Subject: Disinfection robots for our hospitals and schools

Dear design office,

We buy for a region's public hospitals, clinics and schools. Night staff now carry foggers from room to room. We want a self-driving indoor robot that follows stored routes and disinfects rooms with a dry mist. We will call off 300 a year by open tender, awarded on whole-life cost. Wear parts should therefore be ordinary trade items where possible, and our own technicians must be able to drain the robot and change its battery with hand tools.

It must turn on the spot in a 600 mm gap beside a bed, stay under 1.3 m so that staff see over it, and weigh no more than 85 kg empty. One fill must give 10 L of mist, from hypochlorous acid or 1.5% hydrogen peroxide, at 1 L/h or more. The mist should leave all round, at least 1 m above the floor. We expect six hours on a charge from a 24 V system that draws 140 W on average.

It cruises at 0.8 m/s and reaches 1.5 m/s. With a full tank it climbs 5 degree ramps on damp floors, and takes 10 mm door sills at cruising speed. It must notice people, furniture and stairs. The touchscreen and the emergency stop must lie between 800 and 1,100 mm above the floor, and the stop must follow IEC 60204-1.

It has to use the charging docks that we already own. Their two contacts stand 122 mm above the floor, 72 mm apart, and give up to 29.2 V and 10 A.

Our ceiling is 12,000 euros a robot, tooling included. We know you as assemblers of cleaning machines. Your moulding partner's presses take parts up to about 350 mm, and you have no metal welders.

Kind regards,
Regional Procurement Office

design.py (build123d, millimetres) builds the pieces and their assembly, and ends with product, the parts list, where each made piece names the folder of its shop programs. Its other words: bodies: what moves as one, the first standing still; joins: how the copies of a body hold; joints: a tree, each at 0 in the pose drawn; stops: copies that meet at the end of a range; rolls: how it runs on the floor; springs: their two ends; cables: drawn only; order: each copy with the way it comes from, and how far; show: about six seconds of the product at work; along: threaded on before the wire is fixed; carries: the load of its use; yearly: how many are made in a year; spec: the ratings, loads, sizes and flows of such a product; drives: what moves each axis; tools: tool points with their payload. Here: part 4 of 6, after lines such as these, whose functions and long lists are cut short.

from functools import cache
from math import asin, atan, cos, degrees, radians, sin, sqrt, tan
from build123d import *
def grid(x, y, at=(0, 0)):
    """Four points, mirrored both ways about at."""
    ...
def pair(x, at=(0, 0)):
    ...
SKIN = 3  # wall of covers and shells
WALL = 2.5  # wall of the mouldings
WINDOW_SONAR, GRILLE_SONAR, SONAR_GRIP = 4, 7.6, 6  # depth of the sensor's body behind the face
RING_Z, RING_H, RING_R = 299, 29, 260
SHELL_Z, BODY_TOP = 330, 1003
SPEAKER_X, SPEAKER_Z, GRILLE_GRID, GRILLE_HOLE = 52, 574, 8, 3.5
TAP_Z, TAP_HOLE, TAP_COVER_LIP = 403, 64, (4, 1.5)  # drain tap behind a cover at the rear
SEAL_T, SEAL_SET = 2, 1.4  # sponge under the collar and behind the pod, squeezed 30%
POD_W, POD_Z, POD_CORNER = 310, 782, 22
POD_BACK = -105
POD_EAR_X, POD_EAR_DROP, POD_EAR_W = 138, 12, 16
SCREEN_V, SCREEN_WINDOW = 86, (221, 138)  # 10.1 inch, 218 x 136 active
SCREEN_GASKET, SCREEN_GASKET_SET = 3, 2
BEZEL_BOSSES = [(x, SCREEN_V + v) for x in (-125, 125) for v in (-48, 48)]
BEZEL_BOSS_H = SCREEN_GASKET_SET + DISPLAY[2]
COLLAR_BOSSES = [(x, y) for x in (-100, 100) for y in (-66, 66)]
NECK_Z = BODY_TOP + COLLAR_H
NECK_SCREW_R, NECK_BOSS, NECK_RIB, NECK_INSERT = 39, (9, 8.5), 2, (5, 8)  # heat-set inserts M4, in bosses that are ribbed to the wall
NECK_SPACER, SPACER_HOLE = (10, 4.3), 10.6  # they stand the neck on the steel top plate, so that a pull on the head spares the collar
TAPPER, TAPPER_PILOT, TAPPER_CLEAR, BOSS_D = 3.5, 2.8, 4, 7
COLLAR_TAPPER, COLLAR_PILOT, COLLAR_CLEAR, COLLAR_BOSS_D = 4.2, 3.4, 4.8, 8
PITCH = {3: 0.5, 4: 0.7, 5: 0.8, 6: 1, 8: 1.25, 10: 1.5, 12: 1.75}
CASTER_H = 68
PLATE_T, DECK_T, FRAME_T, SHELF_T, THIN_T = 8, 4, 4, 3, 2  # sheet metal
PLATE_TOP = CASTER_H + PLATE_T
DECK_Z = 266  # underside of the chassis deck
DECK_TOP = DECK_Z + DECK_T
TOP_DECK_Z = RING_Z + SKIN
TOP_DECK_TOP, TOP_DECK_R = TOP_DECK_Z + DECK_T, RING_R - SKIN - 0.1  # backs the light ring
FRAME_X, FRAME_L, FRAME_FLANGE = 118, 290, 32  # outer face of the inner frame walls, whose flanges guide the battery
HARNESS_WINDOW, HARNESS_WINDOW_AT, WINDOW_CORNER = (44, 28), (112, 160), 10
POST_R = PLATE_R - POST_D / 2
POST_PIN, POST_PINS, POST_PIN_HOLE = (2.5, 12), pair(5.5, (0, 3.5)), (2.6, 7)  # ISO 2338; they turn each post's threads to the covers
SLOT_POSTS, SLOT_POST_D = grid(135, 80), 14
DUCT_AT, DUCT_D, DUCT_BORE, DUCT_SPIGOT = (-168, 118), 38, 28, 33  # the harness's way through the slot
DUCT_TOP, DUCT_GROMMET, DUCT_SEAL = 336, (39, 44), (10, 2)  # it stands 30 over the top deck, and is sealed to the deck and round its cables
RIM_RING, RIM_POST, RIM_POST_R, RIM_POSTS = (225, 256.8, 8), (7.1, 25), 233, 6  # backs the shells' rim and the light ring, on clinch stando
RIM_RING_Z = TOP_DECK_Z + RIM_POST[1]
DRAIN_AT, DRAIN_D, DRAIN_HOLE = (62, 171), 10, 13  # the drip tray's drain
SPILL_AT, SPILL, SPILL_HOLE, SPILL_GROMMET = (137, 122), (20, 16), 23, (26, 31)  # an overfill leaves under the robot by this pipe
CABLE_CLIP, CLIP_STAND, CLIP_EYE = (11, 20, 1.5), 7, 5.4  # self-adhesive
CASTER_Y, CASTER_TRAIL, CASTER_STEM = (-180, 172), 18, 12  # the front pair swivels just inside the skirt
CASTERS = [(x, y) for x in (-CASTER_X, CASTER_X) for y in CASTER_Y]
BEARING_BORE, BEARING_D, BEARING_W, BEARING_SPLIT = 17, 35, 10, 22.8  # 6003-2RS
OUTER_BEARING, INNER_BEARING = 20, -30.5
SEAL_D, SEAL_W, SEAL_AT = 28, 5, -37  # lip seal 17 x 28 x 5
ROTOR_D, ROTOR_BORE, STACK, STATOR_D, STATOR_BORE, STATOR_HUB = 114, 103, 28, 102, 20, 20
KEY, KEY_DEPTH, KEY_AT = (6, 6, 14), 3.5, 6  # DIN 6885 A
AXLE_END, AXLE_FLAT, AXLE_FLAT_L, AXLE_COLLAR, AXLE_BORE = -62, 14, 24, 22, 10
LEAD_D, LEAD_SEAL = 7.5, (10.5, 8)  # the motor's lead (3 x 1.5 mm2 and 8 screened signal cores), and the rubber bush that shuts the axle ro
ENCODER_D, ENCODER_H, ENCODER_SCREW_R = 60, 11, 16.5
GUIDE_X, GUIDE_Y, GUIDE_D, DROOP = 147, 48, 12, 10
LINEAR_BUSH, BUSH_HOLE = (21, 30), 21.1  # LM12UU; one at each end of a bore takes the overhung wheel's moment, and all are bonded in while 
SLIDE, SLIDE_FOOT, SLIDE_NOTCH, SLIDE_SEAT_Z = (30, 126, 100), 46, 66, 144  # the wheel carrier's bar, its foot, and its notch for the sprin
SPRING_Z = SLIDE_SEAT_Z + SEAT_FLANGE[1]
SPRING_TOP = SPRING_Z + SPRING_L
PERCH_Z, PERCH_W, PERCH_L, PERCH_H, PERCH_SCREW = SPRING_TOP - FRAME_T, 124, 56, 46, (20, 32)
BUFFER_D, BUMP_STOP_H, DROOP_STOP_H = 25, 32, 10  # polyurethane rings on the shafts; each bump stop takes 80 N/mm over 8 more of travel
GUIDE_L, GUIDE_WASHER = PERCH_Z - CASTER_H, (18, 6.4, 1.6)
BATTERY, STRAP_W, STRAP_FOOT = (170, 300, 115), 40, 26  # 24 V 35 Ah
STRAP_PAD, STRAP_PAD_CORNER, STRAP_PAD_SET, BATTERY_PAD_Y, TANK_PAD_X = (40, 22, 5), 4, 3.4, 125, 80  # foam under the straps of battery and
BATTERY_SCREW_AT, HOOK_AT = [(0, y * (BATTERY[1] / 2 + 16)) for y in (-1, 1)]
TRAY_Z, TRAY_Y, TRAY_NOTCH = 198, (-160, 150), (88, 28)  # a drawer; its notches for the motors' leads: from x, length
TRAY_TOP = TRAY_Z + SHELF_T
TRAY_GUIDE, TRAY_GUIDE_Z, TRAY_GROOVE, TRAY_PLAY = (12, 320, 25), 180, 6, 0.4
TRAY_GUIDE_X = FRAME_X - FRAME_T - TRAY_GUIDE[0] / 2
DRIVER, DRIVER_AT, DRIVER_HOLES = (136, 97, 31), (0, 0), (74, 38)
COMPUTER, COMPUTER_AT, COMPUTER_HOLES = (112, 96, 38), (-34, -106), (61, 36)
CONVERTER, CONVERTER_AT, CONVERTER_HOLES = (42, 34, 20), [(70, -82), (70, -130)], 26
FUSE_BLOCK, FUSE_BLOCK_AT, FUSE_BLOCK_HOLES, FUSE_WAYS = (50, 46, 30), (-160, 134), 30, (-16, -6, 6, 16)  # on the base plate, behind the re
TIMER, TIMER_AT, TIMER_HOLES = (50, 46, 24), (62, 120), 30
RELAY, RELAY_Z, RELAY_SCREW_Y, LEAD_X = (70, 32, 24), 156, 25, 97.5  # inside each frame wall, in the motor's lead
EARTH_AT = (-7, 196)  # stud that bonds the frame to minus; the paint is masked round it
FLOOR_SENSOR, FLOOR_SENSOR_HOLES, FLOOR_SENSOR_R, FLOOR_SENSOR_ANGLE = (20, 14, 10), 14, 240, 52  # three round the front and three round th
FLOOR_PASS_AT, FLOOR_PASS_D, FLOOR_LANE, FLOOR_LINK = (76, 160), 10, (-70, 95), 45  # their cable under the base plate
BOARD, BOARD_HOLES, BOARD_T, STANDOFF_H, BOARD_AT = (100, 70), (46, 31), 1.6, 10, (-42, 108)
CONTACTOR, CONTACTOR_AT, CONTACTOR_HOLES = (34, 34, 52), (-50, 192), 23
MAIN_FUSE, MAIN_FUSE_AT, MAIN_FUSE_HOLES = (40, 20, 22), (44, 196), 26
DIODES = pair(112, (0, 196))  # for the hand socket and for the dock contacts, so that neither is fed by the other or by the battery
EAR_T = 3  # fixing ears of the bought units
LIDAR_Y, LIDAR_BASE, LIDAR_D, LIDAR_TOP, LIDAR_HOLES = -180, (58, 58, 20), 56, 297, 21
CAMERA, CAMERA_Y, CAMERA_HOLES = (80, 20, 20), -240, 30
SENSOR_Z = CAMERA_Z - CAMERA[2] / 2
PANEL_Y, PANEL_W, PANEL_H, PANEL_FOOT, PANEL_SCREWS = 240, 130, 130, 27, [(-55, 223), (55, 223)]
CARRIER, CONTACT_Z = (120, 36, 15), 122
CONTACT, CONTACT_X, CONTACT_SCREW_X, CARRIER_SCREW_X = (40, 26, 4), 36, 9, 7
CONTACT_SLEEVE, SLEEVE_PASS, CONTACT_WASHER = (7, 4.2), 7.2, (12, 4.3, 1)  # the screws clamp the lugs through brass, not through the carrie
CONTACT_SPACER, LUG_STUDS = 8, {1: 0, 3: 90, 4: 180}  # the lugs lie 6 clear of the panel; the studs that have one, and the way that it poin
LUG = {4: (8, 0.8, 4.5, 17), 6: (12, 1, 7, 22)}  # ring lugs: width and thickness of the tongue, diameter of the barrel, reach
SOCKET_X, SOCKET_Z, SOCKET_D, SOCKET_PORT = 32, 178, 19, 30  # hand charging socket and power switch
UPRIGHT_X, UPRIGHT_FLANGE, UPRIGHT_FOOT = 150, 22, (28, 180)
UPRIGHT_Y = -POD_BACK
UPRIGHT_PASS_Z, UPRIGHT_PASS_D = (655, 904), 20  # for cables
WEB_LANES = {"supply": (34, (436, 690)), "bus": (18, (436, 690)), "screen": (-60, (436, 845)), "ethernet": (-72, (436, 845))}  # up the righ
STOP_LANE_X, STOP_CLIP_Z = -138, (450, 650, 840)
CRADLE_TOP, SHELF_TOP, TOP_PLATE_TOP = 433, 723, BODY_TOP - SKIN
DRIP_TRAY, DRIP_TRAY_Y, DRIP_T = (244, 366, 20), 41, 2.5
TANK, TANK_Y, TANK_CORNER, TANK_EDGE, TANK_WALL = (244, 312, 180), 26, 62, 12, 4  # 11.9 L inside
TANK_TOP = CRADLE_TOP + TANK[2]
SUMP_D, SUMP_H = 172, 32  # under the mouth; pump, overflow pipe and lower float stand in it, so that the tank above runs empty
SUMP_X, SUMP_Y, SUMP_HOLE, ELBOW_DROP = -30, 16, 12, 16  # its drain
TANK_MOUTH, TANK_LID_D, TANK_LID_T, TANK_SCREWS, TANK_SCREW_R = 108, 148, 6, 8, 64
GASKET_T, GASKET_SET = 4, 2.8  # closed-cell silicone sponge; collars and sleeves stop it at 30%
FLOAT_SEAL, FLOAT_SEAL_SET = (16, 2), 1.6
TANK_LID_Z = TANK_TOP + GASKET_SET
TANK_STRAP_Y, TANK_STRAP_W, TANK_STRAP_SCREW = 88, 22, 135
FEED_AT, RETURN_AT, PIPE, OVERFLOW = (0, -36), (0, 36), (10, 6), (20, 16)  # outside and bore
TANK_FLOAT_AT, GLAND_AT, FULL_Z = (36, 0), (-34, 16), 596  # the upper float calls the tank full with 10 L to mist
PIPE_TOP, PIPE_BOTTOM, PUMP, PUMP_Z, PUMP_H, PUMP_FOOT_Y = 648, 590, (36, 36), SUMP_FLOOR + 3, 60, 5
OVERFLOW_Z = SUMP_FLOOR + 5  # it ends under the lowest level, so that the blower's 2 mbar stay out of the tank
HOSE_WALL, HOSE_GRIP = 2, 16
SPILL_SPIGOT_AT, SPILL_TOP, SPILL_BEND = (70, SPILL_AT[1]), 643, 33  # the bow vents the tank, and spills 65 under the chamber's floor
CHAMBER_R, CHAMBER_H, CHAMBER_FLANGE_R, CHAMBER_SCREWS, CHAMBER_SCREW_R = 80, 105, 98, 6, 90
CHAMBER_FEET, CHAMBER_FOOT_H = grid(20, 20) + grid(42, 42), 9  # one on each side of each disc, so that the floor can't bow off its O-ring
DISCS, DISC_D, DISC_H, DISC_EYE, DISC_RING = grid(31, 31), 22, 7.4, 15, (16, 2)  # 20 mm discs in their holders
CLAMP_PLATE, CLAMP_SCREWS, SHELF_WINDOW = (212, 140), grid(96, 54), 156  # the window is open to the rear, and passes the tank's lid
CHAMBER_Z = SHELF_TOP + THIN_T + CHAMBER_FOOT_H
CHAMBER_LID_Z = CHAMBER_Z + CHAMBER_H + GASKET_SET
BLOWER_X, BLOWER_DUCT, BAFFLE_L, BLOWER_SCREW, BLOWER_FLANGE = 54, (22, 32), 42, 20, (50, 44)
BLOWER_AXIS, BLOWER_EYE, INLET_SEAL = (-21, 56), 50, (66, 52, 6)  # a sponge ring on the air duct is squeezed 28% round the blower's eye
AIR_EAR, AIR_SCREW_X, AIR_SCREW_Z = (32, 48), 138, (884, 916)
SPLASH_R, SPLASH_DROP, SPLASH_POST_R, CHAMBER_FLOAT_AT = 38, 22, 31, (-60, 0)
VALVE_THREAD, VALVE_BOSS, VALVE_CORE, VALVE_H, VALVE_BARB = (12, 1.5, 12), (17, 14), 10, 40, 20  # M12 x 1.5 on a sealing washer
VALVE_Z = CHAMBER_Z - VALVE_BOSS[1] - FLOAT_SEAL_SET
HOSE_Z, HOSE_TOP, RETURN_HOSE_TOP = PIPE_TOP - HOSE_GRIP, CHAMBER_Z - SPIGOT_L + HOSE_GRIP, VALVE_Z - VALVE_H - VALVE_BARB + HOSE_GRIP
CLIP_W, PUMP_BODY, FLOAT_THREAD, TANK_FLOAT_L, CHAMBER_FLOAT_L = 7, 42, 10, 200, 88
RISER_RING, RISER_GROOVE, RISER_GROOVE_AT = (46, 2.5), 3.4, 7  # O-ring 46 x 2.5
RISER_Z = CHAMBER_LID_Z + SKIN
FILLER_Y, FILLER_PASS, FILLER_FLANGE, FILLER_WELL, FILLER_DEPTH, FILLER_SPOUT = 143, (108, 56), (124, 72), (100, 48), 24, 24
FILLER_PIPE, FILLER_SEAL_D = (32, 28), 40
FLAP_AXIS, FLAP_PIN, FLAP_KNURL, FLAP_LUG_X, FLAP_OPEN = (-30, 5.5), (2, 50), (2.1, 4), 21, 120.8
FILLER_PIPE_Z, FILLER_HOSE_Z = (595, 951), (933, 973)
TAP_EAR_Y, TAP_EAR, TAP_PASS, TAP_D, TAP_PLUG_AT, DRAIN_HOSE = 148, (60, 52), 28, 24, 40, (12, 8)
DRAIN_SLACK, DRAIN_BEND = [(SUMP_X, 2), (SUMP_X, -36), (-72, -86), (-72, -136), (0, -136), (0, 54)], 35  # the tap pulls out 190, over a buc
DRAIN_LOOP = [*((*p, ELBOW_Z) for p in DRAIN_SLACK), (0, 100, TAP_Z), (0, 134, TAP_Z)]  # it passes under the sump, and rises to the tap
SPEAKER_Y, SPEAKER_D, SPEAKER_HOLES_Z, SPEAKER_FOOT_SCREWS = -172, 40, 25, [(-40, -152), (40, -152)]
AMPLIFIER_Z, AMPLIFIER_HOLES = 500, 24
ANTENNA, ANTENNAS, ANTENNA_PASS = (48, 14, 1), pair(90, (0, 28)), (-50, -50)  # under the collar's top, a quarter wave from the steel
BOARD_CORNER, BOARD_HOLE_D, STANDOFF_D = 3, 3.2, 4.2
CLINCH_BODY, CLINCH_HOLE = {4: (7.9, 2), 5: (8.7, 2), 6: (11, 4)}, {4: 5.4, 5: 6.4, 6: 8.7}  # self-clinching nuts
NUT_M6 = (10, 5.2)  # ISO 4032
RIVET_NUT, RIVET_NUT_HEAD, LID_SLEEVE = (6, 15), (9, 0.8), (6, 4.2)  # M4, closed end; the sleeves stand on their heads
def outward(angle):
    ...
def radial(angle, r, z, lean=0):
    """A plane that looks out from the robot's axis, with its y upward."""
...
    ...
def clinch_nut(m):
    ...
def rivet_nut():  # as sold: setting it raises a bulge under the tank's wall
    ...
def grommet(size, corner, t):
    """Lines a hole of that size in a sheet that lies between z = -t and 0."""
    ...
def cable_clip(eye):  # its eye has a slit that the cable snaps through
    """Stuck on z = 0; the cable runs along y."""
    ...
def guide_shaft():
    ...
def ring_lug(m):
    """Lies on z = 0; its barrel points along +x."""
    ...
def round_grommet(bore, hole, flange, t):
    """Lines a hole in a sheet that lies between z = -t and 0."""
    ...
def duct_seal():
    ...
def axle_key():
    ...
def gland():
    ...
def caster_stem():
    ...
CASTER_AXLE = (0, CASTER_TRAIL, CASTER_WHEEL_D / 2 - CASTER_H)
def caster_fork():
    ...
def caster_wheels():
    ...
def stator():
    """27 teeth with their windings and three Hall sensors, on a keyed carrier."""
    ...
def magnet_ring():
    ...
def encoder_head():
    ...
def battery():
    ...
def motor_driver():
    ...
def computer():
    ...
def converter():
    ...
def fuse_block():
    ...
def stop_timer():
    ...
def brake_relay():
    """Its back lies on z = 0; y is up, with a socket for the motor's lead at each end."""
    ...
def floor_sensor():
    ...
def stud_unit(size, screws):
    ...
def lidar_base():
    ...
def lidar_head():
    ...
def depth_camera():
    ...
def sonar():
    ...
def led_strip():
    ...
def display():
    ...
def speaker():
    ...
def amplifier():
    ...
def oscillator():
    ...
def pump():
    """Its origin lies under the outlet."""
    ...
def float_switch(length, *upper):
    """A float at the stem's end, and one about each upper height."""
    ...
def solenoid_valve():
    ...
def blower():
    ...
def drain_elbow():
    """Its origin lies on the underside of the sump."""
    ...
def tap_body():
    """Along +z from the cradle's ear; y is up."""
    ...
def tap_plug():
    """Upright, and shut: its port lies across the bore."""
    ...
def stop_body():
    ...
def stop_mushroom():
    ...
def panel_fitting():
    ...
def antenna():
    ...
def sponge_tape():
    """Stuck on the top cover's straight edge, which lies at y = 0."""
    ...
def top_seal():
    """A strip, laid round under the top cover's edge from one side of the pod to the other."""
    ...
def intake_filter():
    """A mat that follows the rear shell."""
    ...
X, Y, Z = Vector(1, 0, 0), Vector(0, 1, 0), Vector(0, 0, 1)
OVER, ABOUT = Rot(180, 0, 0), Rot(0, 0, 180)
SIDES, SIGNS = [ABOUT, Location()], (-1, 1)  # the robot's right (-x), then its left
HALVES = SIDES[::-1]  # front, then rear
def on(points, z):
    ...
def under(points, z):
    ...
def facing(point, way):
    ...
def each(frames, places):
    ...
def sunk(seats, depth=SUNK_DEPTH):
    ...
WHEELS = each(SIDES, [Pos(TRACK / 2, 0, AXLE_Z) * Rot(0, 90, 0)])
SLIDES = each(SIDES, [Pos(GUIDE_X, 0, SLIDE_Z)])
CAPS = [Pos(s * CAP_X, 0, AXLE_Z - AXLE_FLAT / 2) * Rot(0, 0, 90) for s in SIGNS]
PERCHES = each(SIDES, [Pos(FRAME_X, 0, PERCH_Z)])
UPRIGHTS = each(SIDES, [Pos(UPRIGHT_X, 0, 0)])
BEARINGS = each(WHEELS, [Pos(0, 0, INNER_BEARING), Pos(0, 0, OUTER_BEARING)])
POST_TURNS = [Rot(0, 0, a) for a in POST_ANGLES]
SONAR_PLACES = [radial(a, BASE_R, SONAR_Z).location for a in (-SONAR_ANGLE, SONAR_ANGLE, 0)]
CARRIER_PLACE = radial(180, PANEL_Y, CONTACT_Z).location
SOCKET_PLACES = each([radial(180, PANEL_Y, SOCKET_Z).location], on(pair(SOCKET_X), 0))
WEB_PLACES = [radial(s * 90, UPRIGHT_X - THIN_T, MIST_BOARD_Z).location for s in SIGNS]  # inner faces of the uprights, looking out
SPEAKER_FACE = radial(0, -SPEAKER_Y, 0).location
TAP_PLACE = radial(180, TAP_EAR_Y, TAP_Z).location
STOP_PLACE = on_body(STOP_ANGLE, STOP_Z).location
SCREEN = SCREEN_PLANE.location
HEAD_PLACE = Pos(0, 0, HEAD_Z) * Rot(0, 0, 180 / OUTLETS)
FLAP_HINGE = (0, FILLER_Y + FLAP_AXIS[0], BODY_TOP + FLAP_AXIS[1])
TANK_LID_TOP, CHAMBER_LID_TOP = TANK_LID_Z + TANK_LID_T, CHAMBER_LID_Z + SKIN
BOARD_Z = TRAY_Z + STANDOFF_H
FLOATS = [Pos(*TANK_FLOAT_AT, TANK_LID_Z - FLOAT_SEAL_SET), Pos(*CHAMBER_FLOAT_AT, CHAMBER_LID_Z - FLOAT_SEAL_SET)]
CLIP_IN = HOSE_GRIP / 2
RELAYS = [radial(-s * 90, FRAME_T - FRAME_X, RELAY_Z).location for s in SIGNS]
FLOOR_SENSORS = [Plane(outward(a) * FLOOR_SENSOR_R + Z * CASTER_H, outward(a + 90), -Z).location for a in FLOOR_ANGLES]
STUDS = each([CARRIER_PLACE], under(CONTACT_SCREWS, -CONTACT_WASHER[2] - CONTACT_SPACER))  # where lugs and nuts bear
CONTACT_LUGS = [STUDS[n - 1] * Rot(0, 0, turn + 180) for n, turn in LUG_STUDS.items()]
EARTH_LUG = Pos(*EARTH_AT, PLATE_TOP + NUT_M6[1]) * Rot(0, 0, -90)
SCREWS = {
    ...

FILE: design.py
    "Rim screw": ("ISO7380", 4, 16, on(RIM_POST_POINTS, RIM_RING_Z + RIM_RING[2])),
    "Shelf screw": ("ISO7380", 5, 8, [side * facing((UPRIGHT_X, y, z), X) for y, z in SHELF_SCREWS for side in SIDES]),
    "Cradle screw": ("ISO4762", 5, 10, under(TANK_STRAP_SCREWS, CRADLE_TOP - SHELF_T) + on(SPEAKER_FOOT_SCREWS, CRADLE_TOP + SHELF_T)),
    "Tank screw": ("ISO7380", 4, 20, on(TANK_SCREW_POINTS, TANK_LID_TOP)),
    "Foot screw": ("TAPPING", TAPPER, 9.5, under(CHAMBER_FEET, SHELF_TOP)),
    "Lid screw": ("TAPPING", TAPPER, 16, on(CHAMBER_SCREW_POINTS, CHAMBER_LID_TOP)),
    "Blower screw": ("TAPPING", TAPPER, 13, on(BLOWER_SCREWS, BLOWER_Z + EAR_T)),
    "Clamp screw": ("ISO7380", 4, 8, on(CLAMP_SCREWS, SHELF_TOP + THIN_T)),
    "Duct screw": ("ISO7380", 4, 10, [facing((AIR_SCREW_X, UPRIGHT_Y + SKIN, z), Y) for z in AIR_SCREW_Z]),
    "Mist board screw": ("ISO7380", 3, 8, each(WEB_PLACES, on(grid(*BOARD_HOLES), STANDOFF_H + BOARD_T))),
    "Speaker screw": ("ISO7380", 3, 8, each([SPEAKER_FACE], on(SPEAKER_SCREWS, EAR_T))),
    "Rail screw": ("ISO7380", 4, 10, each(SIDES, [facing((UPRIGHT_X + SHELF_T, 0, z), X) for z in (LOWER_RAIL_SCREW_Z, *RAIL_SCREW_Z)])),
    "Screen screw": ("TAPPING", TAPPER, 9.5, each([SCREEN], under(BEZEL_BOSSES, -BEZEL_BOSS_H - THIN_T))),
    "Pod ear screw": ("ISO7380", 4, 8, [facing((x, POD_BACK - WALL, POD_Z - POD_EAR_DROP), -Y) for x, _ in pair(POD_EAR_X)]),
    "Pod top screw": ("ISO10642", 3, 8, sunk(POD_SEATS)),
    "Neck screw": ("ISO4762", 4, 50, under(NECK_BOSSES, TOP_PLATE_TOP - SHELF_T)),
    "Collar screw": ("TAPPING", COLLAR_TAPPER, 19, under(COLLAR_BOSSES, TOP_PLATE_TOP - SHELF_T)),
    "Shell screw": ("ISO10642", 3, 8, each(HALVES, sunk(SHELL_SEATS))),
    "Skirt screw": ("ISO10642", 3, 10, each(HALVES, sunk(SKIRT_SEATS))),
    "Strip screw": ("ISO10642", 3, 10, each(POST_TURNS, sunk(STRIP_SEATS))),
    "Cover screw": ("ISO10642", 3, 12, each(SIDES, sunk(SIDE_COVER_SEATS))),
}

# Self-clinching nuts, where sheet is too thin to tap: the piece that they are pressed into, their screws, and the thickness between head and nut
CLINCHED = [
    ("Frame wall-1", "Deck screw", range(1, 5), DECK_T + FRAME_T),
    ("Frame wall-2", "Deck screw", range(5, 9), DECK_T + FRAME_T),
    ("Frame wall-1", "Frame screw", range(1, 5), PLATE_T + FRAME_T),
    ("Frame wall-2", "Frame screw", range(5, 9), PLATE_T + FRAME_T),
    ("Frame wall-1", "Perch screw", (1, 2), 2 * FRAME_T),
    ("Frame wall-2", "Perch screw", (3, 4), 2 * FRAME_T),
    ("Spring perch-1", "Preload screw", (1, 2), 2 * FRAME_T),
    ("Spring perch-2", "Preload screw", (3, 4), 2 * FRAME_T),
    ("Electronics tray-1", "Unit screw", range(1, len(UNIT_SCREWS) + 1), EAR_T + SHELF_T),
    ("Top deck-1", "Upright screw", range(1, 5), THIN_T + DECK_T),
    ("Upright-1", "Pod ear screw", (1,), WALL + THIN_T),
    ("Upright-2", "Pod ear screw", (2,), WALL + THIN_T),
    ("Upright-1", "Rail screw", (1, 2, 3), SHELF_T + THIN_T),
    ("Upright-2", "Rail screw", (4, 5, 6), SHELF_T + THIN_T),
    ("Upright-2", "Duct screw", (1, 2), SKIN + THIN_T),
    ("Tank cradle-1", "Shelf screw", range(1, 5), THIN_T + SHELF_T),
    ("Tank strap-1", "Cradle screw", (1, 3), SHELF_T + THIN_T),
    ("Tank strap-2", "Cradle screw", (2, 4), SHELF_T + THIN_T),
    ("Tank cradle-1", "Cradle screw", (5, 6), 2 * SHELF_T),
    ("Chamber shelf-1", "Shelf screw", range(5, 9), THIN_T + SHELF_T),
    ("Chamber shelf-1", "Clamp screw", range(1, 5), THIN_T + SHELF_T),
    ("Top plate-1", "Shelf screw", range(9, 13), THIN_T + SHELF_T),
]


def behind(name, grip):
    """Places for the nuts of these screws."""
    return each(SCREWS[name][3], under([(0, 0)], -grip))


CLINCH_NUTS = {m: [(host, behind(name, grip)[n - 1]) for host, name, numbers, grip in CLINCHED if SCREWS[name][1] == m for n in numbers] for m in CLINCH_HOLE}

# Cable clips, each with the piece that it sticks on
FLOOR_CLIP_R = FLOOR_SENSOR_R * cos(radians(FLOOR_SENSOR_ANGLE / 2)) + FLOOR_LINK * sin(radians(FLOOR_SENSOR_ANGLE / 2))
CABLE_CLIPS = [
    *[("Upright-1", radial(-90, UPRIGHT_X, z).location * Pos(-y, 0)) for y, heights in WEB_LANES.values() for z in heights],
    *[("Upright-1", radial(180, UPRIGHT_Y, z).location * Pos(-STOP_LANE_X, 0)) for z in STOP_CLIP_Z],
    *[("Base plate-1", Plane(outward(a) * FLOOR_CLIP_R + Z * CASTER_H, outward(a), -Z).location) for half in (0, 180) for a in (half - FLOOR_SENSOR_ANGLE / 2, half + FLOOR_SENSOR_ANGLE / 2)],
    *[("Base plate-1", place) for place in under([(FLOOR_LANE[0], y) for y in (-60, 60)], CASTER_H)],
]


def copies(places, piece):
    return [place * piece for place in places]


def screws(name):
    standard, m, length, places = SCREWS[name]
    return copies(places, {"ISO4762": cap_screw, "ISO7380": button_screw, "ISO10642": sunk_screw, "TAPPING": tapping_screw}[standard](m, length))


if __name__ == "__main__":
    assembly = Compound(children=[
        Pos(0, 0, CASTER_H) * make_base_plate(),  # Base plate-1
        *copies(on(POST_PIN_POINTS, PLATE_TOP - POST_PIN[1] / 2), dowel(*POST_PIN)),  # Post pin
        *copies(on(CASTERS, CASTER_H), caster_stem()),  # Caster stem
        *copies(on(CASTERS, CASTER_H), caster_fork()),  # Caster fork
        *copies(each(on(CASTERS, CASTER_H), [Pos(CASTER_AXLE) * Rot(0, 90, 0)]), caster_wheels()),  # Caster wheels
        *copies(on(CASTERS, PLATE_TOP), nut(CASTER_STEM, 18, 6)),  # Caster nut
        *copies(each(SIDES, [Pos(FRAME_X, 0, PLATE_TOP)]), make_frame_wall()),  # Frame wall
        *screws("Frame screw"),  # Frame screw
        *copies([place for _, place in CLINCH_NUTS[4]], clinch_nut(4)),  # Clinch nut M4
        *copies([place for _, place in CLINCH_NUTS[5]], clinch_nut(5)),  # Clinch nut M5
        *copies([place for _, place in CLINCH_NUTS[6]], clinch_nut(6)),  # Clinch nut M6
        radial(-90, FRAME_X, PLATE_TOP + HARNESS_WINDOW_AT[1]).location * Pos(-HARNESS_WINDOW_AT[0], 0) * grommet(HARNESS_WINDOW, WINDOW_CORNER, FRAME_T),  # Edge trim-1
        *copies([place for _, place in CABLE_CLIPS], cable_clip(CLIP_EYE)),  # Cable clip
        *copies(FLOOR_SENSORS, floor_sensor()),  # Floor sensor
        *screws("Floor screw"),  # Floor screw
        Pos(*FLOOR_PASS_AT, PLATE_TOP) * stepped(FLOOR_PASS_D - 5, (FLOOR_PASS_D + 0.3, -PLATE_T, 0), (FLOOR_PASS_D + 3, 0, 2)),  # Cable bush-1
        *copies(RELAYS, brake_relay()),  # Brake relay
        *screws("Relay screw"),  # Relay screw
        *copies(each(SIDES, [Pos(TRAY_GUIDE_X, 0, TRAY_GUIDE_Z)]), make_tray_guide()),  # Tray guide
        *screws("Guide screw"),  # Guide screw
        *copies(WHEELS, make_axle()),  # Axle
        *copies(each(WHEELS, [Plane.ZX.offset(STATOR_BORE / 2 - KEY_DEPTH).location * Pos(KEY_AT, 0)]), axle_key()),  # Axle key
        *copies(WHEELS, stator()),  # Stator
        *copies(each(WHEELS, [Pos(0, 0, STATOR_SEAT)]), encoder_head()),  # Encoder head
        *screws("Encoder screw"),  # Encoder screw
        *copies(BEARINGS, stepped(BEARING_BORE, (BEARING_SPLIT, 0, BEARING_W))),  # Bearing inner ring
        *copies(BEARINGS, stepped(BEARING_SPLIT + 0.1, (BEARING_D, 0, BEARING_W))),  # Bearing outer ring
        *copies(WHEELS, make_hub()),  # Hub
        *copies(WHEELS, magnet_ring()),  # Magnet ring
        *copies(WHEELS, make_tyre()),  # Tyre
        *copies(WHEELS, make_hub_cover()),  # Hub cover
        *copies(each(WHEELS, [Pos(0, 0, INNER_BEARING + BEARING_W)]), stepped(ENCODER_D - 18, (ENCODER_D - 2, 0, 3))),  # Encoder ring
        *copies(each(WHEELS, [Pos(0, 0, SEAL_AT)]), stepped(BEARING_BORE, (SEAL_D, 0, SEAL_W))),  # Lip seal
        *copies(each(WHEELS, [Pos(0, 0, AXLE_END)]), stepped(LEAD_D, (AXLE_BORE + 4, -2, 0), (LEAD_SEAL[0], 0, LEAD_SEAL[1]))),  # Lead seal
        *screws("Hub screw"),  # Hub screw
        *copies(SLIDES, make_wheel_carrier()),  # Wheel carrier
        *copies(CAPS, make_axle_cap()),  # Axle cap
        *screws("Cap screw"),  # Cap screw
        *copies([Pos(*guide, z) for guide in GUIDES for z in BUSH_Z], tube(LINEAR_BUSH[0], GUIDE_D + 0.02, LINEAR_BUSH[1])),  # Linear bush
        *copies(on(GUIDES, CASTER_H), guide_shaft()),  # Guide shaft
        *copies(under(GUIDES, CASTER_H), tube(*GUIDE_WASHER)),  # Shaft washer
        *screws("Shaft screw"),  # Shaft screw
        *copies(on(pair(GUIDE_X), SLIDE_SEAT_Z), make_spring_seat()),  # Spring seat
        *screws("Seat screw"),  # Seat screw
        *copies(on(pair(GUIDE_X), SPRING_Z), make_wheel_spring()),  # Wheel spring
        *copies(PERCHES, make_spring_perch()),  # Spring perch
        *screws("Perch screw"),  # Perch screw
        *copies(on(pair(GUIDE_X), SPRING_TOP), make_spring_cap()),  # Spring cap
        *screws("Preload screw"),  # Preload screw
        *copies(under(GUIDES, PERCH_Z), tube(BUFFER_D, GUIDE_D - 0.4, BUMP_STOP_H)),  # Bump stop
        *copies(on(GUIDES, PLATE_TOP), tube(BUFFER_D, GUIDE_D - 0.4, DROOP_STOP_H)),  # Droop stop
        Pos(0, 0, PLATE_TOP) * battery(),  # Battery-1
        Pos(0, 0, PLATE_TOP) * Rot(0, 0, 90) * make_battery_strap(),  # Battery strap-1
        *copies(on([(0, -BATTERY_PAD_Y), (0, BATTERY_PAD_Y)], PLATE_TOP + BATTERY[2] + STRAP_PAD_SET) + on(grid(TANK_PAD_X, TANK_STRAP_Y), TANK_TOP + STRAP_PAD_SET), make_strap_pad()),  # Strap pad
        *screws("Battery screw"),  # Battery screw
        Pos(*HOOK_AT, PLATE_TOP) * make_strap_hook(),  # Strap hook-1
        *screws("Hook screw"),  # Hook screw
        Pos(*CONTACTOR_AT, PLATE_TOP) * stud_unit(CONTACTOR, CONTACTOR_HOLES),  # Contactor-1
        Pos(*MAIN_FUSE_AT, PLATE_TOP) * stud_unit(MAIN_FUSE, MAIN_FUSE_HOLES),  # Main fuse-1
        *copies(on(DIODES, PLATE_TOP), stud_unit(MAIN_FUSE, MAIN_FUSE_HOLES)),  # Charge diode
        Pos(*FUSE_BLOCK_AT, PLATE_TOP) * fuse_block(),  # Fuse block-1
        *screws("Power screw"),  # Power screw
        *screws("Earth stud"),  # Earth stud
        Pos(*EARTH_AT, PLATE_TOP) * nut(6, *NUT_M6),  # Earth nut-1
        EARTH_LUG * ring_lug(6),  # Earth lug-1
        EARTH_LUG * Pos(0, 0, LUG[6][1]) * lock_nut(6),  # Earth lock nut-1
        Pos(0, PANEL_Y, PLATE_TOP) * make_rear_panel(),  # Rear panel-1
        *screws("Panel screw"),  # Panel screw
        CARRIER_PLACE * make_contact_carrier(),  # Contact carrier-1
        *screws("Carrier screw"),  # Carrier screw
        *copies(each([CARRIER_PLACE], on(pair(CONTACT_X), CARRIER[2] + CONTACT[2])), make_charging_contact()),  # Charging contact
        *screws("Contact screw"),  # Contact screw
        *copies(behind("Contact screw", CONTACT[2]), tube(*CONTACT_SLEEVE, CARRIER[2])),  # Contact sleeve
        *copies(behind("Contact screw", CONTACT[2] + CARRIER[2]), tube(*CONTACT_WASHER)),  # Contact washer
        *copies(behind("Contact screw", CONTACT[2] + CARRIER[2] + CONTACT_WASHER[2]), tube(*CONTACT_SLEEVE, CONTACT_SPACER)),  # Contact spacer
        *copies(CONTACT_LUGS, ring_lug(4)),  # Contact lug
        *[stud * Pos(0, 0, LUG[4][1] * (n in LUG_STUDS)) * lock_nut(4) for n, stud in enumerate(STUDS, 1)],  # Contact nut
        SOCKET_PLACES[0] * panel_fitting(),  # Power switch-1
        SOCKET_PLACES[1] * panel_fitting(),  # Charging socket-1
        *copies(each(SOCKET_PLACES, under([(0, 0)], -SHELF_T)), nut(SOCKET_D, 22, 3)),  # Panel nut
        Pos(0, 0, TRAY_TOP) * make_electronics_tray(),  # Electronics tray-1
        *copies(on(grid(*BOARD_HOLES, BOARD_AT), TRAY_Z) + each(WEB_PLACES, on(grid(*BOARD_HOLES), 0)), stepped(3, (STANDOFF_D, 0, STANDOFF_H))),  # Standoff
        Pos(*DRIVER_AT, TRAY_TOP) * motor_driver(),  # Motor driver-1
        Pos(*COMPUTER_AT, TRAY_TOP) * computer(),  # Navigation computer-1
        Pos(*CONVERTER_AT[0], TRAY_TOP) * converter(),  # Converter 12 V-1
        Pos(*CONVERTER_AT[1], TRAY_TOP) * converter(),  # Converter 5 V-1
        Pos(*TIMER_AT, TRAY_TOP) * stop_timer(),  # Stop timer-1
        *screws("Unit screw"),  # Unit screw
        Pos(*BOARD_AT, BOARD_Z) * make_chassis_board(),  # Chassis board-1
        *screws("Board screw"),  # Board screw
        *screws("Tray screw"),  # Tray screw
        *copies(each(POST_TURNS, [Pos(0, -POST_R, PLATE_TOP)]), make_cover_post()),  # Cover post
        *screws("Post screw"),  # Post screw
        Pos(0, 0, DECK_Z) * make_chassis_deck(),  # Chassis deck-1
        *screws("Deck screw"),  # Deck screw
        Pos(0, LIDAR_Y, SENSOR_Z) * make_sensor_bracket(),  # Sensor bracket-1
        *screws("Bracket screw"),  # Bracket screw
        Pos(0, LIDAR_Y, SENSOR_Z) * lidar_base(),  # Lidar base-1
        Pos(0, LIDAR_Y, SENSOR_Z) * lidar_head(),  # Lidar head-1
        Pos(0, CAMERA_Y, SENSOR_Z) * depth_camera(),  # Depth camera-1
        *screws("Sensor screw"),  # Sensor screw
        *copies(on(SLOT_POSTS, DECK_TOP), make_slot_post()),  # Slot post
        *screws("Slot screw"),  # Slot screw
        Pos(0, 0, DECK_TOP) * make_lower_liner(),  # Lower liner-1
        Pos(*DUCT_AT, DECK_TOP + SKIN) * make_harness_duct(),  # Harness duct-1
        Pos(*DUCT_AT, TOP_DECK_TOP) * round_grommet(DUCT_SPIGOT - 0.6, *DUCT_GROMMET, DECK_T),  # Duct grommet-1
        Pos(*DUCT_AT, DUCT_TOP) * duct_seal(),  # Duct seal-1
        Pos(0, 0, RING_Z) * make_upper_liner(),  # Upper liner-1
        *screws("Liner screw"),  # Liner screw
        Pos(0, 0, TOP_DECK_Z) * make_top_deck(),  # Top deck-1
        Pos(0, 0, TOP_DECK_TOP) * led_strip(),  # LED strip-1
        Pos(0, 0, RING_Z) * make_light_ring(),  # Light ring-1
        *copies(on(RIM_POST_POINTS, TOP_DECK_Z), tube(RIM_POST[0], 4, RIM_POST[1])),  # Rim post
        Pos(0, 0, RIM_RING_Z) * make_rim_ring(),  # Rim ring-1
        *screws("Rim screw"),  # Rim screw
        Pos(0, DRIP_TRAY_Y, TOP_DECK_TOP) * make_drip_tray(),  # Drip tray-1
        Pos(*DRAIN_AT, DRAIN_Z) * make_tray_drain(),  # Tray drain-1
        Pos(*SPILL_AT, TOP_DECK_TOP) * round_grommet(SPILL[0] - 0.6, *SPILL_GROMMET, DECK_T),  # Spill grommet-1
        Pos(*SPILL_AT, DRAIN_Z) * make_spill_pipe(),  # Spill pipe-1
        *copies(UPRIGHTS, make_upright()),  # Upright
        *screws("Upright screw"),  # Upright screw
        *copies(each(UPRIGHTS, [facing((0, 0, z), X) for z in UPRIGHT_PASS_Z]), stepped(UPRIGHT_PASS_D - 4, (UPRIGHT_PASS_D + 2.4, -THIN_T - 2, -THIN_T), (UPRIGHT_PASS_D + 0.3, -THIN_T, 0), (UPRIGHT_PASS_D + 5, 0, 2))),  # Grommet
        Pos(0, 0, CRADLE_TOP) * make_tank_cradle(),  # Tank cradle-1
        Pos(0, 0, SHELF_TOP) * make_chamber_shelf(),  # Chamber shelf-1
        Pos(0, 0, TOP_PLATE_TOP) * make_top_plate(),  # Top plate-1
        *screws("Shelf screw"),  # Shelf screw
        Pos(0, TANK_Y, CRADLE_TOP) * make_tank(),  # Tank-1
        *copies(on(TANK_SCREW_POINTS, TANK_TOP), rivet_nut()),  # Rivet nut
        Pos(*SPILL_SPIGOT_AT, TANK_TOP) * stepped(SPILL[1], (SPILL[0] - 0.1, -TANK_WALL, 0), (32, 0, 3), (SPILL[0], 0, SPILL_TOP - TANK_TOP)),  # Spill spigot-1
        Location() * spill_hose(),  # Spill hose-1
        *copies(on([SPILL_SPIGOT_AT, SPILL_AT], SPILL_TOP - CLIP_IN), hose_clip(SPILL[0] + 2 * HOSE_WALL)),  # Spill clip
        Pos(SUMP_X, SUMP_Y, CRADLE_TOP - SUMP_H) * ABOUT * drain_elbow(),  # Drain elbow-1
        Location() * bent_hose(DRAIN_HOSE[0], DRAIN_LOOP, DRAIN_BEND),  # Drain hose-1
        *[facing((x, y - CLIP_IN, z), Y) * hose_clip(DRAIN_HOSE[0] + 2 * HOSE_WALL) for x, y, z in (DRAIN_LOOP[0], DRAIN_LOOP[-1])],  # Drain clip
        TAP_PLACE * stepped(TAP_D - 0.6, (TAP_PASS + 3, -SHELF_T - 2, -SHELF_T), (TAP_PASS + 0.3, -SHELF_T, 0), (TAP_PASS + 5, 0, 2)),  # Tap grommet-1
        TAP_PLACE * tap_body(),  # Tap body-1
        Pos(0, TAP_EAR_Y + TAP_PLUG_AT, TAP_Z) * tap_plug(),  # Tap plug-1
        *copies(on([(0, -TANK_STRAP_Y), (0, TANK_STRAP_Y)], CRADLE_TOP), make_tank_strap()),  # Tank strap
        *screws("Cradle screw"),  # Cradle screw
        Pos(0, 0, TANK_TOP - (GASKET_T - GASKET_SET) / 2) * make_tank_gasket(),  # Tank gasket-1
        Pos(0, 0, TANK_LID_Z) * make_tank_lid(),  # Tank lid-1
        *copies(on(TANK_SCREW_POINTS, TANK_TOP), stepped(LID_SLEEVE[1], (LID_SLEEVE[0], RIVET_NUT_HEAD[1], GASKET_SET + TANK_LID_T))),  # Lid sleeve
        *screws("Tank screw"),  # Tank screw
        Pos(*FEED_AT, FEED_PIPE_Z) * make_feed_pipe(),  # Feed pipe-1
        Pos(*RETURN_AT, PIPE_BOTTOM) * make_return_pipe(),  # Return pipe-1
        Pos(0, 0, OVERFLOW_Z) * make_overflow_pipe(),  # Overflow pipe-1
        Pos(*FEED_AT, PUMP_Z) * pump(),  # Pump-1

        Pos(*FEED_AT, PUMP_HOSE_Z[0]) * hose(PIPE[0], PUMP_HOSE_Z[1] - PUMP_HOSE_Z[0]),  # Pump hose-1
        *[Pos(*FEED_AT, z) * hose_clip(PIPE[0] + 2 * HOSE_WALL) for z in (PUMP_HOSE_Z[0] + CLIP_IN, PUMP_HOSE_Z[1] - CLIP_IN)],  # Pump clip
        Pos(FEED_AT[0], FEED_AT[1] + PUMP_FOOT_Y, PUMP_Z) * stepped(0, (30, -3.6, 0), (7, 0, 3)),  # Pump foot-1
        FLOATS[0] * float_switch(TANK_FLOAT_L, FULL_Z - FLOATS[0].position.Z),  # Tank float switch-1
        *copies(FLOATS, sealing_washer(FLOAT_THREAD, FLOAT_SEAL[0])),  # Float seal
        *copies([Pos(*TANK_FLOAT_AT, TANK_LID_TOP), Pos(*CHAMBER_FLOAT_AT, CHAMBER_LID_TOP)], nut(FLOAT_THREAD, 16, 5)),  # Float nut
        Pos(*GLAND_AT, TANK_LID_TOP) * gland(),  # Cable gland-1
        Pos(0, FILLER_Y, TANK_TOP) * stepped(FILLER_PIPE[0] - 1.6, (FILLER_SEAL_D + 1.6, -12, 0), (FILLER_SEAL_D + 8, 0, 3)),  # Filler seal-1
        Pos(0, FILLER_Y, FILLER_PIPE_Z[0]) * make_filler_pipe(),  # Filler pipe-1
        Pos(0, FILLER_Y, FILLER_HOSE_Z[0]) * hose(FILLER_PIPE[0], FILLER_HOSE_Z[1] - FILLER_HOSE_Z[0]),  # Filler hose-1
        *[Pos(0, FILLER_Y, z) * hose_clip(FILLER_PIPE[0] + 2 * HOSE_WALL) for z in (FILLER_HOSE_Z[0] + CLIP_IN, FILLER_HOSE_Z[1] - CLIP_IN)],  # Filler clip
        Pos(*FEED_AT, HOSE_Z) * hose(PIPE[0], HOSE_TOP - HOSE_Z),  # Feed hose-1
        Pos(*RETURN_AT, HOSE_Z) * hose(PIPE[0], RETURN_HOSE_TOP - HOSE_Z),  # Return hose-1
        Pos(0, 0, HOSE_Z) * hose(OVERFLOW[0], HOSE_TOP - HOSE_Z),  # Overflow hose-1
        *copies(on([FEED_AT, RETURN_AT], HOSE_Z + CLIP_IN) + on([FEED_AT], HOSE_TOP - CLIP_IN) + on([RETURN_AT], RETURN_HOSE_TOP - CLIP_IN), hose_clip(PIPE[0] + 2 * HOSE_WALL)),  # Hose clip
        *[Pos(0, 0, z) * hose_clip(OVERFLOW[0] + 2 * HOSE_WALL) for z in (HOSE_Z + CLIP_IN, HOSE_TOP - CLIP_IN)],  # Overflow clip
        Pos(0, 0, CHAMBER_Z) * make_mist_chamber(),  # Mist chamber-1
        *copies(on(DISCS, CHAMBER_Z - (CHAMBER_FOOT_H - DISC_H) / 2), o_ring(*DISC_RING)),  # Disc O-ring
        *copies(on(DISCS, CHAMBER_Z - CHAMBER_FOOT_H), stepped(0, (DISC_D, 0, DISC_H))),  # Atomiser disc
        Pos(0, 0, SHELF_TOP) * make_disc_clamp(),  # Disc clamp-1
        *screws("Foot screw"),  # Foot screw
        *screws("Clamp screw"),  # Clamp screw
        Pos(*RETURN_AT, VALVE_Z) * solenoid_valve(),  # Drain valve-1
        Pos(*RETURN_AT, VALVE_Z) * sealing_washer(VALVE_THREAD[0], VALVE_BOSS[0]),  # Valve seal-1
        Pos(0, 0, CHAMBER_Z + CHAMBER_H - (GASKET_T - GASKET_SET) / 2) * make_chamber_gasket(),  # Chamber gasket-1
        Pos(0, 0, CHAMBER_LID_Z) * make_chamber_lid(),  # Chamber lid-1
        *screws("Lid screw"),  # Lid screw
        Pos(0, 0, CHAMBER_LID_Z - SPLASH_DROP) * make_splash_plate(),  # Splash plate-1
        FLOATS[1] * float_switch(CHAMBER_FLOAT_L),  # Chamber float switch-1
        Pos(BLOWER_X, 0, CHAMBER_LID_TOP - (GASKET_T - GASKET_SET) / 2) * make_blower_gasket(),  # Blower gasket-1
        Pos(BLOWER_X, 0, BLOWER_Z) * blower(),  # Blower-1
        *screws("Blower screw"),  # Blower screw
        Location() * make_air_duct(),  # Air duct-1
        INLET.location * OVER * tube(*INLET_SEAL),  # Inlet seal-1
        *screws("Duct screw"),  # Duct screw
        Pos(0, 0, RISER_Z) * make_mist_riser(),  # Mist riser-1
        *[Pos(0, 0, RISER_Z + z) * o_ring(*RISER_RING) for z in RISER_RINGS_Z],  # Riser O-ring
        WEB_PLACES[0] * Pos(0, 0, STANDOFF_H) * make_mist_board(),  # Mist board-1
        WEB_PLACES[1] * Pos(0, 0, STANDOFF_H) * oscillator(),  # Disc oscillator-1
        *screws("Mist board screw"),  # Mist board screw
        *copies(SIDES, make_seam_rail()),  # Seam rail
        *copies(SIDES, make_lower_rail()),  # Lower rail
        *screws("Rail screw"),  # Rail screw
        Pos(0, SPEAKER_Y, CRADLE_TOP) * make_speaker_bracket(),  # Speaker bracket-1
        *copies(each(each([SPEAKER_FACE], on(pair(SPEAKER_X, (0, SPEAKER_Z)), 0)), [Rot(0, 0, 90)]), speaker()),  # Speaker
        SPEAKER_FACE * Pos(0, AMPLIFIER_Z) * amplifier(),  # Amplifier-1
        *screws("Speaker screw"),  # Speaker screw
        Location() * make_screen_pod(),  # Screen pod-1
        SCREEN * make_bezel(),  # Bezel-1
        SCREEN * Pos(0, SCREEN_V) * make_screen_gasket(),  # Screen gasket-1
        SCREEN * Pos(0, SCREEN_V, -SCREEN_GASKET_SET) * display(),  # Touchscreen-1
        SCREEN * Pos(0, SCREEN_V, -BEZEL_BOSS_H) * make_screen_clamp(),  # Screen clamp-1
        *screws("Screen screw"),  # Screen screw
        *screws("Pod ear screw"),  # Pod ear screw
        *screws("Pod top screw"),  # Pod top screw
        Pos(0, 0, TOP_PLATE_TOP) * make_top_cover(),  # Top cover-1
        Pos(0, 0, TOP_PLATE_TOP) * top_seal(),  # Top seal-1
        Pos(0, POD_BACK + SEAL_SET, TOP_PLATE_TOP) * sponge_tape(),  # Pod seal-1
        Pos(0, 0, BODY_TOP) * make_collar_gasket(),  # Collar gasket-1
        *copies(on(ANTENNAS, NECK_Z - WALL), antenna()),  # Antenna
        Pos(0, FILLER_Y, BODY_TOP) * make_filler_cup(),  # Filler cup-1
        Pos(0, FILLER_Y, BODY_TOP - FILLER_DEPTH + WALL) * make_filler_plug(),  # Filler plug-1
        Pos(FLAP_HINGE) * make_filler_flap(),  # Filler flap-1
        facing(Vector(FLAP_HINGE) - X * FLAP_PIN[1] / 2, X) * stepped(0, (FLAP_PIN[0], 0, FLAP_PIN[1]), (FLAP_KNURL[0], FLAP_PIN[1] - FLAP_KNURL[1], FLAP_PIN[1])),  # Flap pin-1
        Pos(0, 0, BODY_TOP) * make_collar(),  # Collar-1
        *screws("Collar screw"),  # Collar screw
        Pos(0, 0, NECK_Z) * make_neck(),  # Neck-1
        *copies(under(NECK_BOSSES, NECK_Z), stepped(4, (NECK_INSERT[0], -NECK_INSERT[1], 0))),  # Neck insert
        *copies(on(NECK_BOSSES, TOP_PLATE_TOP), tube(*NECK_SPACER, NECK_Z - TOP_PLATE_TOP)),  # Neck spacer
        *screws("Neck screw"),  # Neck screw
        HEAD_PLACE * make_head(),  # Head-1
        *copies(each([HEAD_PLACE], [outlet.location for outlet in HEAD_OUTLETS]), make_nozzle()),  # Nozzle
        Location() * make_front_shell(),  # Front shell-1
        ABOUT * make_rear_shell(),  # Rear shell-1
        ABOUT * intake_filter(),  # Intake filter-1
        ABOUT * make_drain_cover(),  # Drain cover-1
        *screws("Shell screw"),  # Shell screw
        STOP_PLACE * stop_body(),  # Stop switch-1
        STOP_PLACE * stop_mushroom(),  # Stop mushroom-1
        STOP_PLACE * Pos(0, 0, -SKIN - 0.45) * OVER * nut(22, 25, 4),  # Stop nut-1
        *copies(HALVES, make_skirt()),  # Skirt
        *screws("Skirt screw"),  # Skirt screw
        Location() * make_front_cover(),  # Front cover-1
        Location() * make_rear_cover(),  # Rear cover-1
        *copies(POST_TURNS, make_seam_strip()),  # Seam strip
        *screws("Strip screw"),  # Strip screw
        *copies(SIDES, make_side_cover()),  # Side cover
        *screws("Cover screw"),  # Cover screw
        Location() * make_sensor_panel(),  # Sensor panel-1
        *copies(SONAR_PLACES[:2], make_sonar_window()),  # Sonar window
        SONAR_PLACES[2] * make_sonar_grille(),  # Sonar grille-1
        *[place * Pos(0, 0, -depth) * sonar() for place, depth in zip(SONAR_PLACES, (WINDOW_SONAR, WINDOW_SONAR, GRILLE_SONAR))],  # Sonar
    ])


# ---------------------------------------------------------------- the product
STEEL, ALUMINIUM = "mild steel S235", "aluminium 6061-T6"
WHITE, BLACK_PAINT, ZINC = "#fafafc plastic", "black paint", "zinc steel"
MADE = {
    **{name: (STEEL, BLACK_PAINT) for name in ("Base plate", "Frame wall", "Chassis deck", "Top deck", "Battery strap", "Sensor bracket", "Rear panel", "Spring perch")},
    **{name: (STEEL, "dark grey paint") for name in ("Upright", "Tank cradle", "Chamber shelf", "Top plate", "Seam rail", "Tank strap", "Speaker bracket")},
    **{name: (STEEL, ZINC) for name in ("Axle cap", "Screen clamp")},
    **{name: ("ABS", WHITE) for name in ("Front cover", "Rear cover", "Side cover", "Seam strip", "Front shell", "Rear shell", "Top cover", "Neck", "Head", "Nozzle", "Filler cup", "Filler flap")},
    **{name: ("ABS", "black plastic") for name in ("Lower liner", "Upper liner", "Drip tray", "Tray drain")},
    **{name: ("PP", "#e4e6e0 plastic") for name in ("Tank lid", "Feed pipe", "Return pipe", "Overflow pipe", "Filler pipe", "Mist chamber", "Chamber lid", "Splash plate", "Mist riser")},
    **{name: ("foam", "#c9573c rubber") for name in ("Tank gasket", "Chamber gasket", "Blower gasket")},  # closed-cell silicone sponge
    **{name: ("acetal (POM)", "black plastic") for name in ("Harness duct", "Contact carrier")},
    **{name: (ALUMINIUM, "aluminium") for name in ("Hub", "Hub cover", "Cover post", "Spring seat")},
    **{name: ("FR4", "green plastic") for name in ("Chassis board", "Mist board")},
    "Axle": ("steel C45", "blackened steel"),
    "Slot post": ("free-cutting steel 11SMnPb30", "blackened steel"),
    "Strap hook": ("free-cutting steel 11SMnPb30", "blackened steel"),
    "Wheel spring": ("spring steel", "blackened steel"),
    "Tyre": ("rubber NR", "black rubber"),
    "Electronics tray": ("aluminium 5052-H32", "aluminium"),
    "Charging contact": ("copper", "nickel"),
    "Disc clamp": ("stainless steel 316", "stainless steel"),
    "Tank": ("HDPE", "#ecece2 plastic"),
    "Light ring": ("PC", "#2bf5f0 plastic"),
    "Skirt": ("ABS", "#767a86 plastic"),
    "Sensor panel": ("ABS", "#e0e5f0 plastic"),
    "Sonar window": ("ABS", "#3a3a40 plastic"),
    "Sonar grille": ("ABS", WHITE),
    "Screen pod": ("ABS", "#626266 paint"),
    "Bezel": ("ABS", "#cbcacf paint"),
    "Collar": ("ABS", "#bcbcc0 paint"),
    "Screen gasket": ("foam", "black rubber"),
    "Strap pad": ("foam", "black rubber"),
    "Filler plug": ("silicone", "#c9573c rubber"),
    "Drain cover": ("silicone", "#fafafc rubber"),
    "Spring cap": (STEEL, BLACK_PAINT),
    "Spill pipe": ("ABS", "black plastic"),
    **{name: (ALUMINIUM, "aluminium") for name in ("Wheel carrier", "Tray guide")},
    "Collar gasket": ("foam", "#bcbcc0 rubber"),  # closed-cell silicone sponge with an adhesive back
    "Lower rail": (STEEL, "dark grey paint"),
    **{name: ("ABS", "black plastic") for name in ("Rim ring", "Air duct")},
}


def unit(name, grams, finish="black plastic", material=None, threads=()):
    """A bought unit; each thread is (male, d, pitch, from, to)."""
    piece = {"bought": name, "grams": grams, "finish": finish}
    if material:
        piece["material"] = material
    if threads:
        piece["threads"] = [dict(zip(("male", "d", "pitch", "from", "to"), thread)) for thread in threads]
    return piece


def screw_name(name):
    standard, m, length, _ = SCREWS[name]
    return f"{standard} {'' if standard == 'TAPPING' else 'M'}{m}x{length}"


def tapped(points, m, z, depth):
    return [(False, m, PITCH[m], [*p, z], [*p, z + depth]) for p in points]


def threaded(male, d, pitch, low, high):
    return [(male, d, pitch, [0, 0, low], [0, 0, high])]


CASTER = "twin-wheel swivel caster 50 mm, M12 stem, ball race with dust shield, polyurethane treads, 60 kg"
MOTOR = "frameless outrunner brushless motor 114 x 28, 24 V 160 W, 15 N m peak, with Hall sensors"
ENCODER = "magnetic ring encoder, 4096 counts, 5 V"
LIDAR = "2D laser scanner 10 m on its brushless spindle motor, Ethernet, 5 V 2.5 W"
TAP = "PP plug valve DN8 with collar and hose barb"
STOP = "emergency stop button 22 mm, latching, two normally closed contacts 24 V 3 A"
BOUGHT = {
    **{name: {"bought": screw_name(name)} for name in SCREWS},
    **{name: {"bought": screw_name(name), "finish": "white paint"} for name in ("Shell screw", "Cover screw")},  # heads in the covers' colour
    **{name: {"bought": screw_name(name), "finish": "stainless steel"} for name in ("Skirt screw", "Pod top screw")},
    **{name: {"bought": f"{screw_name(name)} A4", "finish": "stainless steel"} for name in ("Tank screw", "Foot screw", "Lid screw", "Blower screw", "Contact screw")},  # near the liquid or in the mist
    **{f"Clinch nut M{m}": {"bought": f"CLINCH M{m}"} for m in CLINCH_HOLE},
    "Post pin": {"bought": f"ISO2338 {POST_PIN[0]}x{POST_PIN[1]}"},
    "Caster stem": unit(CASTER, 70, ZINC, "steel", threaded(True, CASTER_STEM, PITCH[CASTER_STEM], 0, 16)),
    "Caster fork": unit(CASTER, 110, "#2c2c2e plastic"),
    "Caster wheels": unit(CASTER, 70, "black rubber"),
    "Caster nut": {"bought": "ISO4035 M12"},
    "Axle key": unit("parallel key DIN 6885 A 6x6x14", 4, "steel", "steel"),
    "Stator": unit(MOTOR, 1350, "copper", "steel", tapped(ENCODER_SCREWS, 3, STATOR_SEAT, 8)),
    "Magnet ring": unit(MOTOR, 400, "steel", "steel"),
    "Encoder head": unit(ENCODER, 20, "green plastic"),
    "Encoder ring": unit(ENCODER, 14),
    "Bearing inner ring": {"bought": "BEARING 6003"},
    "Bearing outer ring": {"bought": "BEARING 6003"},
    "Lip seal": unit("radial shaft seal 17 x 28 x 5 NBR", 5, "black rubber", "rubber NBR"),
    "Lead seal": unit("rubber sealing bush for a 7.5 mm cable in a 10 mm hole", 0.6, "black rubber", "rubber EPDM"),
    "Linear bush": unit("sealed linear ball bushing LM12UU, 12 x 21 x 30", 40, "steel", "steel"),
    "Guide shaft": unit(f"linear shaft {GUIDE_D} g6 x {GUIDE_L}, induction hardened, ground and hard chromed, M6 in both ends", 120, "chrome", "steel",
                        threaded(False, 6, PITCH[6], 0, 14) + threaded(False, 6, PITCH[6], GUIDE_L - 14, GUIDE_L)),
    "Shaft washer": unit("large washer ISO 7093, 6.4 x 18 x 1.6", 2.8, ZINC, "steel"),
    "Bump stop": unit("polyurethane buffer ring 25 x 12 x 32, 70 Shore A, 80 N/mm", 15, "#d9b23c rubber", "rubber"),
    "Droop stop": unit("polyurethane buffer ring 25 x 12 x 10, 70 Shore A", 5, "#d9b23c rubber", "rubber"),
    "Battery": unit("LiFePO4 battery pack 24 V 35 Ah with protection board, thermistor and charging port", 9000, "#24407a plastic"),
    "Contactor": unit("DC contactor 24 V coil, 50 A", 130),
    "Main fuse": unit("MIDI fuse 40 A in its holder", 45),
    "Charge diode": unit("ideal diode module 30 V 15 A with its own 15 A fuse", 40),
    "Stop timer": unit("off-delay safety timer 1.5 s, 24 V 2 A, capacitor buffered", 60, "yellow plastic"),
    "Brake relay": unit("motor brake relay module, 3 normally closed poles 30 A, 24 V coil, shorts the phases when dead", 70, threads=tapped(pair(RELAY_SCREW_Y), 4, 0, 10)),
    "Floor sensor": unit("infrared drop sensor 20 to 120 mm, 5 V, with through plugs and a wired-or output", 6),
    "Cable bush": unit("rubber cable bush, bore 5, for a 10 mm hole", 0.7, "black rubber", "rubber EPDM"),
    "Earth nut": {"bought": "ISO4032 M6"},
    "Earth lock nut": {"bought": "ISO7040 M6"},
    "Earth lug": unit("tinned copper ring lug DIN 46234, M6, 6 mm2", 3, "nickel", "copper"),
    "Contact lug": unit("tinned copper ring lug DIN 46234, M4, 2.5 mm2", 1, "nickel", "copper"),
    "Contact spacer": unit("nickel-plated brass spacer sleeve 4.2 x 7 x 8", 1.7, "nickel", "brass"),
    "Contact nut": {"bought": "ISO10511 M4"},
    "Contact sleeve": unit("nickel-plated brass spacer sleeve 4.2 x 7 x 15", 3, "nickel", "brass"),
    "Contact washer": unit("nickel-plated brass washer DIN 9021, 4.3 x 12 x 1", 0.8, "nickel", "brass"),
    "Power switch": unit("latching push switch 19 mm, 24 V 3 A", 25, "stainless steel", threads=threaded(True, SOCKET_D, 1, -14, 0)),
    "Charging socket": unit("panel socket 19 mm with cap, 2 poles, 30 V 10 A", 25, threads=threaded(True, SOCKET_D, 1, -14, 0)),
    "Panel nut": unit("panel nut M19 x 1", 3, "nickel", "brass", threaded(False, SOCKET_D, 1, 0, 3)),
    "Standoff": {"bought": f"STANDOFF M3x{STANDOFF_H}"},
    "Rim post": {"bought": f"STANDOFF M4x{RIM_POST[1]}"},
    "Neck insert": {"bought": f"INSERT M4x{NECK_INSERT[1]}"},
    "Neck spacer": unit("aluminium spacer sleeve 4.3 x 10 x 40", 7, "aluminium", "aluminium"),
    "Motor driver": unit("dual brushless servo driver 24 V, 2 x 15 A (30 A peak), CAN, quick-stop input, two brake relay outputs", 430, "blackened steel", "aluminium"),
    "Navigation computer": unit("passively cooled industrial computer 12 V 15 W, two Ethernet ports, USB, CAN", 520, "#8a8d92 paint", "aluminium"),
    "Converter 12 V": unit("DC converter 24 V to 12 V, 5 A", 60, "aluminium"),
    "Converter 5 V": unit("DC converter 24 V to 5 V, 5 A", 60, "aluminium"),
    "Fuse block": unit("blade fuse block, 4 ways with return bus, 32 V", 80),
    "Lidar base": unit(LIDAR, 110, threads=tapped(grid(LIDAR_HOLES, LIDAR_HOLES), 3, 0, 7)),
    "Lidar head": unit(LIDAR, 60),
    "Depth camera": unit("structured-light depth camera, USB 5 V 2 W", 45, threads=tapped(pair(CAMERA_HOLES), 3, 0, 7)),
    "Sonar": unit("closed-face ultrasonic range sensor 0.25 to 2.5 m in a rubber sleeve, 5 V", 16, "#3a3a40 plastic"),
    "LED strip": unit("side-emitting LED strip, cyan, 24 V 7 W, 6 x 14, 1.53 m", 140, "#7ffcf8 plastic", "silicone"),
    "Rivet nut": unit("closed-end stainless A4 rivet nut M4, sealed under its head", 2, "stainless steel", "stainless steel 316", threaded(False, 4, PITCH[4], 1.5 - RIVET_NUT[1], -TANK_WALL - 1)),
    "Lid sleeve": unit("stainless A4 spacer sleeve 4.2 x 6 x 8", 1, "stainless steel", "stainless steel 316"),
    "Drain elbow": unit("HDPE spin-weld elbow with 12 mm hose barb", 9, "white plastic", "HDPE"),
    "Tap body": unit(TAP, 30, "#8a8d92 plastic", "PP"),
    "Tap plug": unit(TAP, 5, "#2255bb plastic", "PP"),
    "Tap grommet": unit("rubber grommet, bore 24, for a 28 mm hole in 3 mm sheet", 3, "black rubber", "rubber EPDM"),
    "Spill spigot": unit("HDPE spin-weld spigot with 20 mm hose barb", 6, "white plastic", "HDPE"),
    "Spill hose": unit("moulded 180 degree silicone hose bend 20 x 24", 23, "#dfe6e6 rubber", "silicone"),
    "Spill clip": unit("stainless spring-band hose clip 24", 4, "stainless steel", "stainless steel 304"),
    "Spill grommet": unit("rubber grommet, bore 20, for a 26 mm hole in 4 mm sheet", 3, "black rubber", "rubber EPDM"),
